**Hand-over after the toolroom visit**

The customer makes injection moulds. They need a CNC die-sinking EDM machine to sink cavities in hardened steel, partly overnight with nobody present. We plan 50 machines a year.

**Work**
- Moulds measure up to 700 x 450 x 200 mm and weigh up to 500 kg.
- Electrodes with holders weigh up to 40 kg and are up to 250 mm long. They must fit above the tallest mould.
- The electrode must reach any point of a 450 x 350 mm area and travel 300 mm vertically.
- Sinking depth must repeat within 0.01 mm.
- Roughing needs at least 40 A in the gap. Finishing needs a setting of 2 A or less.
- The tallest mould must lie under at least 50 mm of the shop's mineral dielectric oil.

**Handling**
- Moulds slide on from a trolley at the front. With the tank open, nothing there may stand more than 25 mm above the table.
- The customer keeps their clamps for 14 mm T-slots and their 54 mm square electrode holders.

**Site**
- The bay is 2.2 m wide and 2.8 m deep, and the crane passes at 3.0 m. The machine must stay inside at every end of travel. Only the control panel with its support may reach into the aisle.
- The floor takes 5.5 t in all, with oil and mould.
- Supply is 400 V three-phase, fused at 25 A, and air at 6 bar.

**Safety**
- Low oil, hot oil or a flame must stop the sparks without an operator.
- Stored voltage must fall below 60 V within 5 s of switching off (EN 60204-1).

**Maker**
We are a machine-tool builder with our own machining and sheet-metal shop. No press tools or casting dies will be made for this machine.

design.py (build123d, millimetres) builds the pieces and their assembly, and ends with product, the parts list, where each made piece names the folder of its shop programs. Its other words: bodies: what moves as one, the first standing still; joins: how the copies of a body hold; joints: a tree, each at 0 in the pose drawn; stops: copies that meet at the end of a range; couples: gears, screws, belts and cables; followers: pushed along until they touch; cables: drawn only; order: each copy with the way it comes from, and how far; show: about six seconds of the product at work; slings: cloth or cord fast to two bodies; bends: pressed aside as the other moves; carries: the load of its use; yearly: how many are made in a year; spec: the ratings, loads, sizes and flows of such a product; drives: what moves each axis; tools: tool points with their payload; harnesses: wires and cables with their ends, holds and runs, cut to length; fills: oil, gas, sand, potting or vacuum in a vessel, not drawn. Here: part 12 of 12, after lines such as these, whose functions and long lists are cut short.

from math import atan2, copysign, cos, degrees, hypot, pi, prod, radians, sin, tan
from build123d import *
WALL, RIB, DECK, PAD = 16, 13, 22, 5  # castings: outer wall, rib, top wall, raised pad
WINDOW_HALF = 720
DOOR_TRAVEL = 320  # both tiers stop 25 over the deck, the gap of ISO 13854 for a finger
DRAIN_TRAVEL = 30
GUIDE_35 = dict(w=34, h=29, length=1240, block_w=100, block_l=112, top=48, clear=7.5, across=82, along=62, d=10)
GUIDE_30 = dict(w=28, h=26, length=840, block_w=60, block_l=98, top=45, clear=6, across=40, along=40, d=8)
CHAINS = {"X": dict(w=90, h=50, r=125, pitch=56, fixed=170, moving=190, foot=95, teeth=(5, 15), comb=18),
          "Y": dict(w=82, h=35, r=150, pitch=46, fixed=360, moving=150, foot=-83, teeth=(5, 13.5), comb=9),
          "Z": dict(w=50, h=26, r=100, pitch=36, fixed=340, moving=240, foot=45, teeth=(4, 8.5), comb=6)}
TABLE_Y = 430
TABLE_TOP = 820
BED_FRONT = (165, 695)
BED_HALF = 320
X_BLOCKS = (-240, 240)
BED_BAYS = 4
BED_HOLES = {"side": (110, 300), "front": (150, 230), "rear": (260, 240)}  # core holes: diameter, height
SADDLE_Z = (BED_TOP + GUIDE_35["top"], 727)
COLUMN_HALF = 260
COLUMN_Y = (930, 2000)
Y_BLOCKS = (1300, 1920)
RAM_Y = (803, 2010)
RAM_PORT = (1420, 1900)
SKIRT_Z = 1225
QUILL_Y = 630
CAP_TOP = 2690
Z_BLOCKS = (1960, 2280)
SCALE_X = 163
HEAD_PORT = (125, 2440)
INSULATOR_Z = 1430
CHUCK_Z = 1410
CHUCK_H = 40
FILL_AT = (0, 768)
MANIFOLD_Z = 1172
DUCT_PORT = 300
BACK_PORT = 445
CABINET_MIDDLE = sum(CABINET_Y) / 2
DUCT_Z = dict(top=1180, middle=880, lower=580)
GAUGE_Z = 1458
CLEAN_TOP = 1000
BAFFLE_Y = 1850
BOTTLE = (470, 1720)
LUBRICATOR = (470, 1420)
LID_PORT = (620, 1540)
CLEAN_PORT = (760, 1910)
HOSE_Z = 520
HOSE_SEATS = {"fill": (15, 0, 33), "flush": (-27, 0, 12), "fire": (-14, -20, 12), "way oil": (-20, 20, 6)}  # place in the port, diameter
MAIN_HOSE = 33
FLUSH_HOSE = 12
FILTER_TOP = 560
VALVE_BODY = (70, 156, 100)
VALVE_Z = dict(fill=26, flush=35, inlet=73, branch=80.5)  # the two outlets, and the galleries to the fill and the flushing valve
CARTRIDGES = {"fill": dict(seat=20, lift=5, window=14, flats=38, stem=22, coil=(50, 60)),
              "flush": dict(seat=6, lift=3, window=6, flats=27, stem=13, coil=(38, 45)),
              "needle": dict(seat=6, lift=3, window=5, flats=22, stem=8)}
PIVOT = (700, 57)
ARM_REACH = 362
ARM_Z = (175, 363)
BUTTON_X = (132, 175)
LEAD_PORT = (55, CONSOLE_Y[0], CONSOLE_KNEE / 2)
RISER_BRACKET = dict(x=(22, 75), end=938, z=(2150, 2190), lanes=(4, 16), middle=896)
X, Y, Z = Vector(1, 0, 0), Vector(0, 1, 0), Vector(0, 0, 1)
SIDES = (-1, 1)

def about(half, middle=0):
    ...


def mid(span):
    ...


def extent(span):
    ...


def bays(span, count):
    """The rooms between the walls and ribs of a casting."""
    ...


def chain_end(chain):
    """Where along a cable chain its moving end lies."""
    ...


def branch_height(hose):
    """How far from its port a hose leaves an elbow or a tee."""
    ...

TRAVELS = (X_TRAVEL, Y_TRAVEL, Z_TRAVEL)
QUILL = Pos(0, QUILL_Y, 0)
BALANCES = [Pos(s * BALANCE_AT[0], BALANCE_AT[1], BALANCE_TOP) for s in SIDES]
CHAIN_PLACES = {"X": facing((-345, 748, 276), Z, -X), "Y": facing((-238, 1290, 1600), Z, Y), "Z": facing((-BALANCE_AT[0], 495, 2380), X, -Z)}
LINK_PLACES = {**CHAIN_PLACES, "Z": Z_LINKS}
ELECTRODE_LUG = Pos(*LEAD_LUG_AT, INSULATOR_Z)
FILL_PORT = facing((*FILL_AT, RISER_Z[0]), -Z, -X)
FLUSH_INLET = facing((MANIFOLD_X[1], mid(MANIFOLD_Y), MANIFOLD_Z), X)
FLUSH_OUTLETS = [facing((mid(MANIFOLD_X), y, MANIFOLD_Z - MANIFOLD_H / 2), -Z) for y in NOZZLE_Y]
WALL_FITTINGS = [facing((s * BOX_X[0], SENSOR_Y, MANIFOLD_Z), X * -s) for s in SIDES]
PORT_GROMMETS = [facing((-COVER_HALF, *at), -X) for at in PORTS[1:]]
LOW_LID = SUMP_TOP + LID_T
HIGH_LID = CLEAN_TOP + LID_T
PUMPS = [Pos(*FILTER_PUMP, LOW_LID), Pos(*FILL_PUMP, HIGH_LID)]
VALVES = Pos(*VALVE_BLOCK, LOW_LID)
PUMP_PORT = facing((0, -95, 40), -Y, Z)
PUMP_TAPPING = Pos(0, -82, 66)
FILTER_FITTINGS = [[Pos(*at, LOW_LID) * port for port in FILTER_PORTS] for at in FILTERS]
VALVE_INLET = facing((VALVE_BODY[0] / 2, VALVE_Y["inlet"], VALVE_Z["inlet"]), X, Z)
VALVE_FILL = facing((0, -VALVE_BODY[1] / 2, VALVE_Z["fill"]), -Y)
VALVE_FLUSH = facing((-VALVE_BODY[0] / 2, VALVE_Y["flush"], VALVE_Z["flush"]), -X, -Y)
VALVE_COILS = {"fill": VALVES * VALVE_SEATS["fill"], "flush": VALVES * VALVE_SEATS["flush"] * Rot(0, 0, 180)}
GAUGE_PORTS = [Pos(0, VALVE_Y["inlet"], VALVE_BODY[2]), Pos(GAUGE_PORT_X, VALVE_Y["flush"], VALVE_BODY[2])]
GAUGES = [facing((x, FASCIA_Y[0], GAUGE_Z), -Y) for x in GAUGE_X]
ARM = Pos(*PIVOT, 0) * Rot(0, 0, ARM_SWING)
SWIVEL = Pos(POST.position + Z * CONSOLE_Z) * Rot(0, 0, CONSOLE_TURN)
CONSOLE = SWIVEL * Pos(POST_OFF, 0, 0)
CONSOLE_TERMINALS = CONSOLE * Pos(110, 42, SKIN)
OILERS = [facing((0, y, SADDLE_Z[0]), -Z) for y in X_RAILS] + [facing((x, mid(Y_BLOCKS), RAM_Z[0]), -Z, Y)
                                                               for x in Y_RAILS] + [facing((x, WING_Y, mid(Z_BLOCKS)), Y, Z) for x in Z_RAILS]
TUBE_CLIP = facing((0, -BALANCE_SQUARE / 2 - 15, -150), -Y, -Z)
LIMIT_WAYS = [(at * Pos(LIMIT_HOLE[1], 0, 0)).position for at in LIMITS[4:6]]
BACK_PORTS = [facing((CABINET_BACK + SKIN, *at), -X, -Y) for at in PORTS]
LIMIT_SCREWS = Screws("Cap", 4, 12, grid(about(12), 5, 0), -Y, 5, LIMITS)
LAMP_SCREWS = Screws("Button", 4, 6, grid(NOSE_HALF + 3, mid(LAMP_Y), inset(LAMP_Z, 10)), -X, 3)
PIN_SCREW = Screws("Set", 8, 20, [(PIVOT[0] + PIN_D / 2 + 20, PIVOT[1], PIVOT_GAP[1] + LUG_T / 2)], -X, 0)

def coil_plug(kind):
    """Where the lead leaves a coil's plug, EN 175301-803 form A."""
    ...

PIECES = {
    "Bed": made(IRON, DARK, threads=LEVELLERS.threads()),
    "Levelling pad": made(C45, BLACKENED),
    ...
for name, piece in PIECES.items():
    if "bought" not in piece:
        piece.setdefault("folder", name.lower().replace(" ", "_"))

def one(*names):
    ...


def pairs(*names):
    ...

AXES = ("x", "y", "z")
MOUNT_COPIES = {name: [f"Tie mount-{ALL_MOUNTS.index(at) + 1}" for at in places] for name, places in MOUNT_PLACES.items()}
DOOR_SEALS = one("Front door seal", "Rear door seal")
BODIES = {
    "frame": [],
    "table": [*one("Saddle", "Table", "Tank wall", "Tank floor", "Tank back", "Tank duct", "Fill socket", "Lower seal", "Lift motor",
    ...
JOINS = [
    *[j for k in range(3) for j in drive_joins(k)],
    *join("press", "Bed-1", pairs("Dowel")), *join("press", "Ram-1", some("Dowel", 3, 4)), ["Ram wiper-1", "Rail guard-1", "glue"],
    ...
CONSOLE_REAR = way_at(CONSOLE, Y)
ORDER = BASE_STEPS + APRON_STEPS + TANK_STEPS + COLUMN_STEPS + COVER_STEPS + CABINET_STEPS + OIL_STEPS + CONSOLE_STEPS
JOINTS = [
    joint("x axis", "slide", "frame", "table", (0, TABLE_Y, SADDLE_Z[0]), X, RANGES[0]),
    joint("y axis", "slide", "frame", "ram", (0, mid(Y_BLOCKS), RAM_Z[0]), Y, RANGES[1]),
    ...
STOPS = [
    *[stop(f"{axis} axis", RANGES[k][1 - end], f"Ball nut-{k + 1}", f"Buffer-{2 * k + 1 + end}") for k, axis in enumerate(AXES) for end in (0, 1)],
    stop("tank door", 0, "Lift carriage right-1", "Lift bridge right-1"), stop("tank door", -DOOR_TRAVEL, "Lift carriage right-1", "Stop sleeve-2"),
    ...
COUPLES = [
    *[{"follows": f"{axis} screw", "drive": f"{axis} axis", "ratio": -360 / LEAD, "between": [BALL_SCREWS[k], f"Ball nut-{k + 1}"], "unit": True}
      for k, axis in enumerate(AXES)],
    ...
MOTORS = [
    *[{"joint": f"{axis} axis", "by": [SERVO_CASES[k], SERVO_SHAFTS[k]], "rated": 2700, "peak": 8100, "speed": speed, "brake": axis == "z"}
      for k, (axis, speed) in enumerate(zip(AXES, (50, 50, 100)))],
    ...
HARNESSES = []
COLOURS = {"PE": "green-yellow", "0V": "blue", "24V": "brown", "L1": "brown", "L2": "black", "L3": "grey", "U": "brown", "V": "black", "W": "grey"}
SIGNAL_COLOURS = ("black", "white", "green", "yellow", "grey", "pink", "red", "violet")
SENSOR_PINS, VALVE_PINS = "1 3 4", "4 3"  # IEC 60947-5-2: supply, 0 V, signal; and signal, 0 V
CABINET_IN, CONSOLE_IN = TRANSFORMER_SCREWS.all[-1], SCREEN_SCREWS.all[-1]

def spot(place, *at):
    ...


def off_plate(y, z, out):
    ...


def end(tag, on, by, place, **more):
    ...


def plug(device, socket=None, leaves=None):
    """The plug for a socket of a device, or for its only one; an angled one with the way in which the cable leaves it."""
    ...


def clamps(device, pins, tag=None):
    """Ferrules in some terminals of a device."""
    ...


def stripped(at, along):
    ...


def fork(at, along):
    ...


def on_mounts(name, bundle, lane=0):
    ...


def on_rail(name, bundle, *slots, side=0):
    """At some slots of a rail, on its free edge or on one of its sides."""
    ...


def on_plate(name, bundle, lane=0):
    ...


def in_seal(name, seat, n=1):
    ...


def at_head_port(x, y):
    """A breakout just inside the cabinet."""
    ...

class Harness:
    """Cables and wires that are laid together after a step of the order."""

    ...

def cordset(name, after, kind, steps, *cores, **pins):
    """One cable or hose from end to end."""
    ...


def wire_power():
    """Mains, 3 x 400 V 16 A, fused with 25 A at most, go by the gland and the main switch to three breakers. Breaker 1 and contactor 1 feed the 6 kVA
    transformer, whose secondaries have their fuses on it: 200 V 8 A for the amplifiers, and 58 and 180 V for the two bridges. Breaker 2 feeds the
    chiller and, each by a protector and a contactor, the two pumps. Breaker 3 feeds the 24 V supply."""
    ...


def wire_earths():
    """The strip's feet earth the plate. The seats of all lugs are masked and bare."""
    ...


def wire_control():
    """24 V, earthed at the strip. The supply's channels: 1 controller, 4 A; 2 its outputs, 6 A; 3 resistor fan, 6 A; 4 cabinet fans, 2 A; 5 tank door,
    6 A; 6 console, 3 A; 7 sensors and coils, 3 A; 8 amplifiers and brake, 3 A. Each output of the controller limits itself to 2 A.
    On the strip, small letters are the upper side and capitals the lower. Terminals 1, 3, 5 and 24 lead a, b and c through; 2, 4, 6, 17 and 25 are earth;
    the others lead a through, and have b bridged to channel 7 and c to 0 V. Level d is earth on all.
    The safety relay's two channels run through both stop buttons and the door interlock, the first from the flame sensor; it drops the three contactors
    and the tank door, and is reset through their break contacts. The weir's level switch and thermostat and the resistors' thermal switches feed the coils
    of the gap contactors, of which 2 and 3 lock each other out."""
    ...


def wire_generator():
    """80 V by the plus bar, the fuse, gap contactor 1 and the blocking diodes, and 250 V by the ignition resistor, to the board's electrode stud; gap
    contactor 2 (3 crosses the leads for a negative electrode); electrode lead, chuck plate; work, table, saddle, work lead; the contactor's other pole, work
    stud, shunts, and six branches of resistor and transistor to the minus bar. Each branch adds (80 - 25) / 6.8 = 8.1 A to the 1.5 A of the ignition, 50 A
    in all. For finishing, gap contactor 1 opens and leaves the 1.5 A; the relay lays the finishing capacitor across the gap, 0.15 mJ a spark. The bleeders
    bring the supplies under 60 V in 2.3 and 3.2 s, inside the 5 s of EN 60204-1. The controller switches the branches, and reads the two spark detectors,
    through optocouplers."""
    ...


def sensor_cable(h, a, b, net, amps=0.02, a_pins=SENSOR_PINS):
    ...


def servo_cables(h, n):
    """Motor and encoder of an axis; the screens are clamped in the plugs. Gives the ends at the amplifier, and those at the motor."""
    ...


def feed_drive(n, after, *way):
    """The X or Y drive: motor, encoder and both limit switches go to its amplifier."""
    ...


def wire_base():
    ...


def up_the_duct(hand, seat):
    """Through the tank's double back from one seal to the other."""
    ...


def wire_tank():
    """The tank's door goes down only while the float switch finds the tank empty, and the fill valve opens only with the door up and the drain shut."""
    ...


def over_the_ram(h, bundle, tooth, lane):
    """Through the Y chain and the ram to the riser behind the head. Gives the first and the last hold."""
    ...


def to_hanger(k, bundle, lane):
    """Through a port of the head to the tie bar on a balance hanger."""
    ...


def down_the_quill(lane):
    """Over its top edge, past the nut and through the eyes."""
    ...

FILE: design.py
def wire_head():
    feed_drive(2, MOUNT_COPIES["y trough"][-1], *on_rail("back 1", "drive", 3, 10), *on_rail("back 2", "drive", 2, 8), off_plate(2040, 1650, 50),
               BACK_PORTS[1].position, PORT_GROMMETS[0].position, *on_mounts("column tail", "drive"))

    laid = MOUNT_COPIES["hangers"][-1]
    h = Harness("Z drive", laid)
    (sources, motors), (fixed, riser), port = servo_cables(h, 3), over_the_ram(h, "z_drive", 4, 0), at_head_port(0, -18)
    way = to_hanger(1, "z_drive", 0)
    h.way(port, fixed, cover="ties")
    h.way(riser, *way, cover="ties")
    for source, motor in zip(sources, motors):
        h.way(source, port)
        h.way(way[-1], (70, 555, HEAD_PORT[1]), motor)

    h = Harness("Head signals", laid)
    (fixed, riser), (upper, lower), port = over_the_ram(h, "head", 2, 2), h.chain("Z", "scale", 2), at_head_port(-14, 4)
    limits, scale, box, reader = plug("drive3", "limits"), plug("cnc", "scale"), plug("box2", "trunk"), plug("reader")
    h.way(port, fixed, cover="ties")
    h.way(limits, port)
    h.way(scale, port)
    h.way(riser, (-160, 860, 2280), box)
    h.way(riser, *to_hanger(0, "scale", 3), upper)
    h.way(lower, (115, 515, Z_BLOCKS[1] + 60), (SCALE_X - 3, 560, Z_BLOCKS[1] + 25), reader)
    h.cable("head", limits, box, "LIMIT1_Z LIMIT2_Z 0V 24V_8", 0.04, "3 6 2 1", "2 6 9 11")
    h.cable("scale", scale, reader, " ".join(f"{net}_SCALE" for net in SERIAL_NETS), a_pins="4 2 5 13 8 15")
    for k, (hole, n, z) in enumerate(zip(LIMIT_WAYS, (2, 6), (HEAD_PORT[1] - 60, RISER_BRACKET["z"][0])), 1):
        steps = [plug("box2", f"port {n}"), (0, RAM_Y[0] + 15, z + 10), (-10, RAM_Y[0] - 30, z - 15), hole + (-6, 30, 0), plug(f"limit{k + 4}")]
        cordset(f"Z limit lead {k}", LIMIT_SCREWS.copies[4][0], "sensor", steps, f"24V_8 0V LIMIT{k}_Z", 0.02, SENSOR_PINS, SENSOR_PINS)

    h = Harness("Electrode lead", laid)
    (fixed, riser), (upper, lower) = over_the_ram(h, "gap", 3, 1), h.chain("Z", "gap", 0)
    source, jacket = clamps("gap2", "2b", "gap"), stripped(off_plate(CABINET_MIDDLE, DUCT_Z["top"] + 50, 30), Z)
    chuck = end("chuck", "Chuck plate-1", "ring M6", QUILL * ELECTRODE_LUG * Pos(0, 11, 22), drawn="Cable lug M6-1")
    h.way(source, *[off_plate(y, DUCT_Z["lower"], 46) for y in (1410, CABINET_MIDDLE)], jacket, duct="upright")
    h.way(jacket, *on_plate("electrode", "gap"), off_plate(1400, 1640, 40), spot(BACK_PORTS[2], 10, 10), fixed)
    h.way(riser, *to_hanger(0, "gap", 1), upper)
    h.way(lower, *down_the_quill(1), chuck)
    h.wire("CHUCK_LEAD", "16 mm2 black flex", 50, "gap.2b", "jacket.1")
    h.cable("gap", jacket, chuck, "CHUCK_LEAD", 50)

    h = Harness("Head air", laid)
    (fixed, riser), (upper, lower), port = over_the_ram(h, "air", 1, 3), h.chain("Z", "tube", 1), in_seal("Air line grommet", "head")
    chuck = end("chuck", "Air fitting-1", "fitting", QUILL * Pos(0, 0, INSULATOR_Z + 16))
    h.way(port, (-COLUMN_HALF - 15, COLUMN_Y[1] + 40, 1050), *on_mounts("column left", "air"), (-COLUMN_HALF, 1170, 1530), fixed, cover="ties")
    h.way(riser, plug("regulator", "in"))
    h.way(riser, *to_hanger(0, "tube", 2), upper)
    h.way(lower, *down_the_quill(0), chuck)
    for socket, user in (("chuck", chuck), ("balance", plug("regulator", "in"))):
        h.way(plug("air", socket), port)
        h.cable("air", plug("air", socket), user)
    for k, (hand, at) in enumerate(zip(("left", "right"), BALANCES)):
        clip = {"by": f"Balance cylinder-{k + 1}", **fork((at * TUBE_CLIP).position, -Z)}
        cordset(f"Balance air {hand}", laid, "air", [plug("regulator", hand), *to_hanger(k, "tube", 2 * k), clip, plug(f"balance{k + 1}")])


def round_the_column(seat, bundle, lane):
    """From the cabinet behind the bed and up the column to its right side."""
    return (spot(BACK_PORTS[0], 10 - 20 * lane, 20 * lane - 10), on_mounts("bed rear", seat, lane)[0], on_mounts("bed rear", bundle, lane)[1],
            on_mounts("column rear", bundle, lane)[1], (COLUMN_HALF + 20, COLUMN_Y[1] + 35, 860 - 30 * lane), *on_mounts("column right", bundle, lane))


def wire_oil_unit():
    """It parts from the machine at four plugs."""
    laid = MOUNT_COPIES["lamp"][-1]
    h = Harness("Oil power", laid)
    way = [*on_plate("bottom", "oil_power", 0), *round_the_column("oil_power", "oil_power", 1), *on_rail("oil", "oil_power", 0, 3, side=-1)]
    last = on_rail("oil", "pump+pump", 11, side=-1)[0]
    h.way(*way, last, cover="ties")
    for n, kind, device, hold, nets, amps in ((1, "pump", "pump1", last, "U_PUMP1 V_PUMP1 W_PUMP1 PE", 1.9),
                                              (3, "pump", "pump2", last, "U_PUMP2 V_PUMP2 W_PUMP2 PE", 1.5),
                                              (5, "chiller", "chiller", way[-1], "L1_2 L2_2 L3_2 PE", 2)):
        source = clamps("strip", " ".join(f"{n}{level}" for level in "ABCD"))
        h.way(source, way[0])
        h.way(hold, plug(device))
        h.cable(kind, source, plug(device), nets, amps)

    h = Harness("Oil signals", LAMP_SCREWS.all[-1])
    way = [*on_plate("bottom", "oil_signals", 1), *round_the_column("oil_signals", "oil+lamp", 0)]
    lamp, valves, trunk = (clamps("strip", pins) for pins in ("7A 7C", "8A 9A 9C", "10A 11A 12A 13A 14A 15A 12C 13C 13B 13D"))
    h.way(*way, cover="ties")
    for source in (lamp, valves, trunk):
        h.way(source, way[0])
    h.way(way[5], on_mounts("column rear", "valves", 1)[0], in_seal("Air line grommet", "valves"), plug("air", "plug"))
    h.way(way[-1], *on_mounts("lamp", "lamp"), (COLUMN_HALF - 10, COLUMN_Y[0] - 20, SKIRT_Z + 30), plug("lamp"))
    h.way(way[-1], *on_mounts("oil trunk", "oil"), plug("box3", "trunk"))
    h.cable("lamp", lamp, plug("lamp"), "LAMP 0V", 0.15)
    h.cable("sensor", valves, plug("air", "plug"), "CHUCK DRAIN 0V", (0.1, 0.1, 0.2), b_pins="4 2 3")
    h.cable("oil", trunk, plug("box3", "trunk"), " ".join(OIL_OUTPUTS) + " LOW CLEAN 0V 0V 24V_7 PE", (*OIL_OUTPUTS.values(), 0.02, 0.02, 2, 2, 0.05, 0),
            b_pins="1 2 3 4 5 6 9 10 11 12")

    h, laid = Harness("Oil leads", MOUNT_COPIES["clean lid"][-1]), MOUNT_COPIES["clean lid"][-1]
    fill, flush = (end(kind, f"{kind.title()} coil-1", "lead", at * Pos(coil_plug(kind))) for kind, at in VALVE_COILS.items())
    gather, (first, second) = fork((550, 1600, 760), (1, 1, 0.5)), on_rail("oil", "valve+sensor+sensor", 5, 7, side=1)
    h.way(gather, (575, 1760, 850), first, second, cover="ties")
    for n, (user, hold, *steps) in {1: (fill, gather), 2: (flush, second), 4: (plug("bottle"), gather),
                                    5: (plug("low"), second, *on_rail("oil", "sensor", 11, side=1), *on_mounts("settling lid", "sensor")),
                                    6: (plug("level2"), second, (730, BAFFLE_Y - 25, HIGH_LID), *on_mounts("clean lid", "sensor"))}.items():
        port, net = plug("box3", f"port {n}"), [*OIL_OUTPUTS, "LOW", "CLEAN"][n - 1]
        h.way(port, gather)
        h.way(hold, *steps, user)
        if net in OIL_OUTPUTS:
            h.cable("valve", port, user, f"{net} 0V", OIL_OUTPUTS[net], VALVE_PINS, VALVE_PINS)
        else:
            sensor_cable(h, port, user, net)
    cordset("Lubricator lead", laid, "valve", [plug("box3", "port 3"), plug("lubricator")], "LUBE 0V", OIL_OUTPUTS["LUBE"], VALVE_PINS, VALVE_PINS)


def wire_console():
    """On the terminal block, row a takes the machine's cables, b the pendant's cord and c the panel's wires."""
    h = Harness("Console cables", PIN_SCREW.all[-1])
    bay, floor = mid(bays(about(WINDOW_HALF), BED_BAYS)[2]), BED_HOLES["front"][1] - BED_HOLES["front"][0] / 2 + 12
    held, port, top = on_plate("strip", "console+meters")[1], in_seal("Entry seal", "console"), on_rail("console", "console", 6)[0]
    h.way(plug("cnc", "link"), off_plate(1350, 1545, 15), *on_plate("top", "link"), *on_plate("front", "link", 0), port)
    h.way(held, port, cover="ties")
    h.way(port, (-BED_HALF, 822, 335), *on_mounts("bed ceiling", "console", 1), (bay, 760, 260), (bay, BED_FRONT[1] - WALL, floor), (bay, BED_FRONT[0] + WALL, floor),
          *on_mounts("bed front", "console"), (PIVOT[0] - 80, PIVOT[1] + 25, 115), spot(ARM, 15, 0, 110), in_seal("Arm grommet", "console"),
          spot(ARM, 55, 0, 208), spot(ARM, 88, 0, 218), spot(ARM, 210, 0, 228), spot(ARM, ARM_REACH - 30, 0, 250),
          spot(ARM, ARM_REACH, 0, ARM_Z[1]), spot(SWIVEL, 0, 0, 0), top, cover="braid")
    h.way(top, plug("screen", "link"))
    h.cable("link", plug("cnc", "link"), plug("screen", "link"))
    for kind, pins, poles, nets, amps in (("meters", "24A 24B 24C", "1a 2a 3a", METER_NETS, 0.01),
                                          ("console", "19A 20A 20B 21A 18A 20C 20D 22A 23A", "4a 8a 6a 9a 12a 13a 14a 15a 16a",
                                           "NO_FLAME STOP1_C FEED_7 STOP2_C 24V_6 0V PE START HOLD", (0.05,) * 4 + (1.5, 1.5, 0, 0.01, 0.01))):
        source, poles = clamps("strip", pins), clamps("block", poles)
        h.way(source, held)
        h.way(top, poles)
        h.cable(kind, source, poles, nets, amps)

    for name, target, wires in (
            ("Voltmeter", clamps("meter1", "P N"), (("GAP7", "1c", "P"), ("WORK", "2b", "N"))),
            ("Ammeter", clamps("meter2", "P N"), (("WORK", "2c", "P"), ("BUS", "3c", "N"))),
            ("Stop button", clamps("stop", "11 12 21 22"), (("NO_FLAME", "4c", "11"), ("STOP1_B", "5c", "12"), ("FEED_7", "6c", "21"), ("STOP2_B", "7c", "22"))),
            ("Pendant data", plug("screen", "serial"), (("RS485_A", "10c", "1"), ("RS485_B", "11c", "2"))),
            ("Screen supply", plug("screen", "supply"), (("24V_6", "12c", "1"), ("0V", "13c", "2"), ("PE", "14c", "3")))):
        h, poles = Harness(f"{name} wires", CONSOLE_IN), clamps("block", " ".join(pole for _, pole, _ in wires), "block")
        above, behind = Vector(poles["at"]) + Z * 45, Vector(target["at"]) + Vector(target["out"]) * 32
        h.way(poles, above, *[(behind.X, behind.Y, above.Z)] * (target["on"] == "Screen-1"), behind, target, dressed=True, cover="twisted")
        for k, (net, pole, pin) in enumerate(wires):
            colour = COLOURS.get(net.split("_")[0], SIGNAL_COLOURS[k])
            h.wire(net, f"0.5 mm2 {colour}", 1.3 if net in ("24V_6", "0V") else 0.05, f"block.{pole}", f"{target['tag']}.{pin}")
    h, poles = Harness("Push button wires", CONSOLE_IN), clamps("block", "6b 15c 16c", "block")
    split = fork(spot(CONSOLE, mid(BUTTON_X), -10, 80), -CONSOLE_REAR)
    h.way(poles, Vector(poles["at"]) + Z * 55, split, dressed=True, cover="ties")
    for n, net in enumerate(("START", "HOLD"), 1):
        h.way(split, clamps(f"button{n}", "13 14", f"button{n}"), dressed=True)
        h.wire(net, "0.5 mm2 black", 0.01, f"button{n}.14", f"block.{n + 14}c")
    h.wire("FEED_7", "0.5 mm2 brown", 0.02, "block.6b", "button1.13", "button2.13")

    cordset("Pendant cord", "@pendant", "pendant", [plug("pendant"), in_seal("Lead grommet", "cord", 2), *on_rail("console", "cord", 1, 5, side=-1),
                                                    spot(CONSOLE_TERMINALS, -20, 0, 135), clamps("block", "5b 8b 7b 9b 10b 11b 12b 13b")],
            "STOP1_B STOP1_C STOP2_B STOP2_C RS485_A RS485_B 24V_6 0V")
    for device, s, slot in zip(("keyboard", "mouse"), SIDES, (8, 9)):
        through = [spot(CONSOLE, Vector(LEAD_PORT) + Y * y) for y in about(10)]
        cordset(f"{device.title()} lead", "Mouse-1", "usb", [plug(device), *through, spot(CONSOLE, LEAD_PORT[0] + 10 * s, -30, 50),
                                                            *on_rail("console", "usb", slot, side=1), plug("screen", device)])


OIL_OUTPUTS = {"FILL": 1.5, "FLUSH": 0.6, "LUBE": 0.85, "FIRE": 1}  # amps
METER_NETS = "GAP7 WORK BUS"
SERIAL_NETS = ("5V", "GND", "DATA", "NOT_DATA", "CLOCK", "NOT_CLOCK")
for wire_up in (wire_power, wire_earths, wire_control, wire_generator, wire_base, wire_tank, wire_head, wire_oil_unit, wire_console):
    wire_up()

# Hoses and pipes for oil and for the extinguisher
CHAIN_BODIES = {"X": ("frame", "table"), "Y": ("frame", "ram"), "Z": ("ram", "quill")}
OIL_HOSE = "black rubber"
FIRE_HOSE = "#c0281e plastic"
WAY_OIL = "#d8c98a plastic"
BED_PORT_Y = 852
OIL_RISER = (32, 915)


def via(body, *points, bend=0):
    """Corners of a line on one body."""
    return [(body, Vector(at["at"] if isinstance(at, dict) else at), bend) for at in points]


def near(body, place, *points):
    return via(body, *[spot(place, at) for at in points])


def in_union(body, place, reach):
    """Straight into the ferrule of a hose union."""
    return near(body, place, (0, 0, reach), (0, 0, MAIN_HOSE / 2 + 8))


def in_branch(body, place, hose, angle, reach=70):
    """Into a ferrule of an elbow or a tee."""
    return near(body, place * Rot(0, 0, angle), *[(x, 0, branch_height(hose)) for x in (reach, hose / 2 + 8)])


def in_chain(axis, seat, lead_in, lead_out):
    """Through a cable chain from its fixed to its moving end, at a seat (across, towards the bend's middle) of its section."""
    chain, place, (y, z), (fixed, moving) = CHAINS[axis], LINK_PLACES[axis], seat, CHAIN_BODIES[axis]
    r, top = chain["r"] - z, 2 * chain["r"] - z
    bend = via(fixed, *[spot(place, chain["fixed"] + r, y, level) for level in (z, top)], bend=r)
    return near(fixed, place, (-lead_in, y, z)) + bend + near(moving, place, (chain_end(chain)[0] - lead_out, y, top))


def line(d, finish, corners):
    """A line through corners, bent at four diameters or as the corner says, as far as there is room."""
    points = [at for _, at, _ in corners]
    legs = [b - a for a, b in zip(points, points[1:])]
    through = [(corners[0][0], points[0], legs[0])]
    for (body, at, bend), u, v in zip(corners[1:], legs, legs[1:]):
        r = min(bend or 4 * d, 0.48 * u.length, 0.48 * v.length)
        through += [(body, at - u.normalized() * r, u), (body, at + v.normalized() * r, v)]
    through.append((corners[-1][0], points[-1], legs[-1]))
    return {"d": d, "finish": finish,
            "through": [[body, [round(v, 1) for v in at], [round(v, 3) for v in way.normalized()]] for body, at, way in through]}


def from_reservoir(kind):
    """From the port in the reservoir's lid into the bed's right side."""
    dx, dz, _ = HOSE_SEATS[kind]
    x, y = LID_PORT[0] + dx, BED_PORT_Y + (32 if dx > 0 else -32)
    return via("frame", (x, LID_PORT[1], HOSE_Z + dz), (x, y, HOSE_Z + dz), (x, y, 300 + dz), (200, y, 300 + dz), bend=50)


TANK_LINES = [
    line(FLUSH_HOSE, OIL_HOSE, in_branch("frame", VALVES * VALVE_FLUSH, FLUSH_HOSE, 0, 100)[::-1] + near("frame", VALVES, (-72, -180, VALVE_Z["flush"]))
         + from_reservoir("flush") + in_chain("X", (16, 10), 280, 313)
         + via("table", (-12, 670, 520), (-12, 670, 707), (DUCT_PORT, 670, 707), *up_the_duct("right", "hose")[1:-1], bend=30)
         + in_branch("table", FLUSH_INLET, FLUSH_HOSE, 0, 50)),
    line(12, FIRE_HOSE, via("frame", (BOTTLE[0] + 18, BOTTLE[1], LOW_LID + 500), (LID_PORT[0] - 14, BOTTLE[1], LOW_LID + 500),
                            (LID_PORT[0] - 14, LID_PORT[1], LOW_LID + 500)) + from_reservoir("fire") + in_chain("X", (30, 10), 280, 295)
         + via("table", (-30, 670, 520), (-30, 670, 702), (-DUCT_PORT - 8, 670, 702), *up_the_duct("left", "hose")[1:-1],
               (-BACK_PORT - 8, 780, MANIFOLD_Z + 8), bend=30) + near("table", WALL_FITTINGS[0], (35, 28, -75), (0, 0, -75), (0, 0, -30))),
    # the fill line is steel pipe with welded elbows as far as the bed; from there a PU hose 25 x 33 with a wire spiral, whose one bend is the chain's
    line(MAIN_HOSE, "zinc steel", in_union("frame", VALVES * VALVE_FILL, 70)[1:] + near("frame", VALVES, (-30, -180, VALVE_Z["fill"]))
         + from_reservoir("fill")),
    line(MAIN_HOSE, OIL_HOSE, from_reservoir("fill")[-1:] + via("frame", (80, BED_PORT_Y + 32, 300), (-130, FILL_AT[1] + 10, 340))
         + in_chain("X", (CHAIN_PLACES["X"].position.Y - FILL_AT[1], 0), 45, 30) + in_branch("table", FILL_PORT, MAIN_HOSE, 0)),
]


def on_filter(k, outlet, angle, reach=70):
    return in_branch("frame", FILTER_FITTINGS[k][outlet], MAIN_HOSE, angle, reach)


OIL_LINES = [
    line(MAIN_HOSE, OIL_HOSE, in_branch("frame", PUMPS[0] * PUMP_PORT, MAIN_HOSE, 0, 200)[::-1] + on_filter(2, 0, 90, 130)),
    *[line(MAIN_HOSE, OIL_HOSE, on_filter(k, outlet, 90 * k)[1:] + on_filter(k + 1, outlet, 90 * k + 180)[1:]) for k in (0, 1) for outlet in (0, 1)],
    line(MAIN_HOSE, OIL_HOSE,
         on_filter(2, 1, 90, 315)[::-1] + via("frame", (*CLEAN_PORT, LOW_LID + FILTER_TOP + branch_height(MAIN_HOSE)),
                                              (*CLEAN_PORT, CLEAN_TOP - 200))),
    line(MAIN_HOSE, OIL_HOSE, in_union("frame", PUMPS[1] * PUMP_PORT, 150)[::-1] + in_branch("frame", VALVES * VALVE_INLET, MAIN_HOSE, 0, 250)),
    # gauges: pressure before the filters, at the fill valve and at the flushing valve
    line(6, WAY_OIL, near("frame", PUMPS[0] * PUMP_TAPPING, Z * 2, Z * (GAUGE_Z - LOW_LID - PUMP_TAPPING.position.Z - 30))
         + near("frame", GAUGES[0], Z * -200, Z * -20)),
    *[line(6, WAY_OIL, near("frame", VALVES * tapping, Z * 2, Z * (GAUGE_Z - LOW_LID - VALVE_BODY[2])) + near("frame", at, Z * -400, Z * -20))
      for tapping, at in zip(GAUGE_PORTS, GAUGES[:0:-1])],
]


def up_the_column(x, y, z):
    """Between the column and its left cover to the mouth of the Y chain."""
    return via("frame", (x, y, z), (x, 1120, z), (x, 1120, CHAIN_PLACES["Y"].position.Z))


# Way oil: from the lubricator to a distributor over each rail, and on to its two blocks and to the nut
OIL_OUT = [near("frame", Pos(*LUBRICATOR, LOW_LID), (s * 50, y, 180), (reach, y, 180))
           for s, y, reach in ((1, 0, 130), (-1, -20, -180), (-1, 20, -190))]
CARRIERS = ("table", "ram", "quill")
WAY_OIL_LINES = [
    line(6, WAY_OIL, OIL_OUT[0] + via("frame", (LID_PORT[0] - 20, LID_PORT[1] - 20, LOW_LID + 180)) + from_reservoir("way oil")
         + in_chain("X", (5, 12), 280, 325) + near("table", OILERS[1], (0, -12, 10))),
    line(6, WAY_OIL, OIL_OUT[1] + up_the_column(-295, LUBRICATOR[1], LOW_LID + 180) + in_chain("Y", (-28, 5), 90, 140)
         + via("ram", (-165, 1360, 1894), (-165, 1360, 1500),
               (-212, 1400, 1500)) + near("ram", OILERS[2], (-120, -77, 10), (0, -77, 10), (0, -12, 10))),
    line(6, WAY_OIL, OIL_OUT[2] + up_the_column(-305, LUBRICATOR[1] + 20, LOW_LID + 180) + in_chain("Y", (-28, -4), 90, 50)
         + via("ram", (OIL_RISER[0], RAM_PORT[0] + 30, RAM_PORT[1] - 15), (*OIL_RISER, RAM_PORT[1]), (*OIL_RISER, HEAD_PORT[1] + 15),
               (-HEAD_PORT[0], OIL_RISER[1], HEAD_PORT[1] + 15)) + in_chain("Z", (13, 0), HEAD_PORT[1] + 15 - CHAIN_PLACES["Z"].position.Z, 45)
         + near("quill", OILERS[5], (205, 42, -125), (0, 42, -40), (0, 42, 8), (0, 12, 8))),
    *[line(4, WAY_OIL, near(CARRIERS[k // 2], at, (s * 30, 0, 10), (s * reach, 0, 10))) for k, at in enumerate(OILERS) for s in SIDES
      for reach in [(extent((X_BLOCKS, Y_BLOCKS, Z_BLOCKS)[k // 2]) - (GUIDE_35, GUIDE_35, GUIDE_30)[k // 2]["block_l"]) / 2]],
    line(4, WAY_OIL, near("table", OILERS[1], (-10, 12, 10), (-60, 70, 10)) + near("table", OILERS[0], (-60, -70, 10), (-10, -12, 10))),
    line(4, WAY_OIL, near("table", OILERS[1], (10, 12, 10), (10, 125, 10))),
    line(4, WAY_OIL, near("ram", OILERS[3], (-10, -12, 10)) + near("ram", OILERS[2], (-10, 12, 10))),
    line(4, WAY_OIL, near("ram", OILERS[3], (10, -12, 10), (10, -55, 10), (117, -55, 10), (117, -90, 10))),
    line(4, WAY_OIL, near("quill", OILERS[5], (10, 12, 8), (10, 42, 8), (10, 42, -110),
                          (10, -20, -155)) + near("quill", OILERS[4], (10, 20, -155), (10, -42, -110), (10, -42, 8), (10, -12, 8))),
    line(4, WAY_OIL, near("quill", OILERS[5], (-10, 12, 8), (-10, 42, 8), (-10, 42, -128), (-10, -29, -128), (-10, -29, -80), (-10, -60, -80),
                          (192, -60, -80), (192, -75, -80))),
]

product = {
    "name": "CNC die-sinking EDM machine",
    "yearly": 50,
    "pieces": PIECES,
    "bodies": BODIES,
    "joins": JOINS,
    "joints": JOINTS,
    "stops": STOPS,
    "couples": COUPLES,
    "followers": [{"joint": "middle tier", "between": ["Catch bar-5", "Tier button-1"], "toward": -1}],
    "slings": [*[[copy, "frame", "table"] for copy in pairs("Way bellows")], ["Quill bellows-1", "ram", "quill"]],
    "bends": [[seal, door] for seal, door in zip(DOOR_SEALS, one("Front door", "Rear door"))],
    "drives": MOTORS,
    "tools": [{"on": "Table-1", "at": [0, TABLE_Y, TABLE_TOP], "payload_kg": 1000},
              {"on": "Chuck-1", "at": [0, QUILL_Y, CHUCK_Z - CHUCK_H], "payload_kg": 50}],
    "harnesses": [harness.listed() for harness in HARNESSES],
    "cables": TANK_LINES + OIL_LINES + WAY_OIL_LINES,
    "order": ORDER,
    "show": [
        {"move": {"tank door": -DOOR_TRAVEL}, "seconds": 1},
        {"move": {"x axis": -200, "y axis": -300}, "seconds": 1},
        {"move": {"x axis": 100, "y axis": -200, "z axis": -200}, "seconds": 1},
        {"move": {"tank door": 0}, "seconds": 1},
        {"move": {"z axis": -300, **{f"{kind} valve": CARTRIDGES[kind]["lift"] for kind in VALVE_COILS}}, "seconds": 0.5},
        {"move": {"z axis": -260}, "seconds": 0.25},
        {"move": {"z axis": -330}, "seconds": 0.5},
        {"move": {"x axis": 0, "y axis": 0, "z axis": 0, "fill valve": 0, "flush valve": 0, "drain": DRAIN_TRAVEL}, "seconds": 1.25},
    ],
    "spec": {
        "grams": 3800000,
        "size": [None, None, CAP_TOP],
        "volts": 400,
        "watts": 7500,
        "flows": [{"of": "mineral oil", "bar": 1.5, "in": list((FILL_PORT * Pos(0, 0, 20)).position), "out": [*FILL_AT, SADDLE_Z[1]], "bore": 20},
                  {"of": "mineral oil", "bar": 1.5, "in": list((FLUSH_INLET * Pos(0, 0, 5)).position),
                   "out": list((FLUSH_OUTLETS[0] * Pos(0, 0, 20)).position), "bore": 5},
                  *[{"of": "mineral oil", "bar": 1.5, "in": list((VALVES * VALVE_INLET).position), "out": list((VALVES * outlet).position),
                     "open": {f"{kind} valve": CARTRIDGES[kind]["lift"]}, "shut": {f"{kind} valve": 0}}
                    for kind, outlet in zip(VALVE_COILS, (VALVE_FILL, VALVE_FLUSH))]],
        "mates": [["Table-1", "T-slot 14"], ["Fill socket-1", "G1 port"], ["Motor bracket-1", "servo 80 input"], ["Nut housing-1", "nut housing 32"],
                  ["Console shell-1", "22 hole"], ["Valve block-1", "cavity 10"], ["Valve block-1", "cavity 08"], ["Valve block-1", "G1 port"]],
        "work": [{"drive": f"{axis} axis", "by": "motor", "out": f"{axis} axis", "travel": travel, "newtons": 1000, "rated": 2700}
                 for axis, travel in zip(AXES, TRAVELS)],
    },
    "carries": [{"on": ["Table-1"], "newtons": 9810}],
    "fills": [{"in": "Reservoir shell-1", "of": "mineral oil", "litres": 455}, {"in": "Clean room floor-1", "of": "mineral oil", "litres": 75}],
}
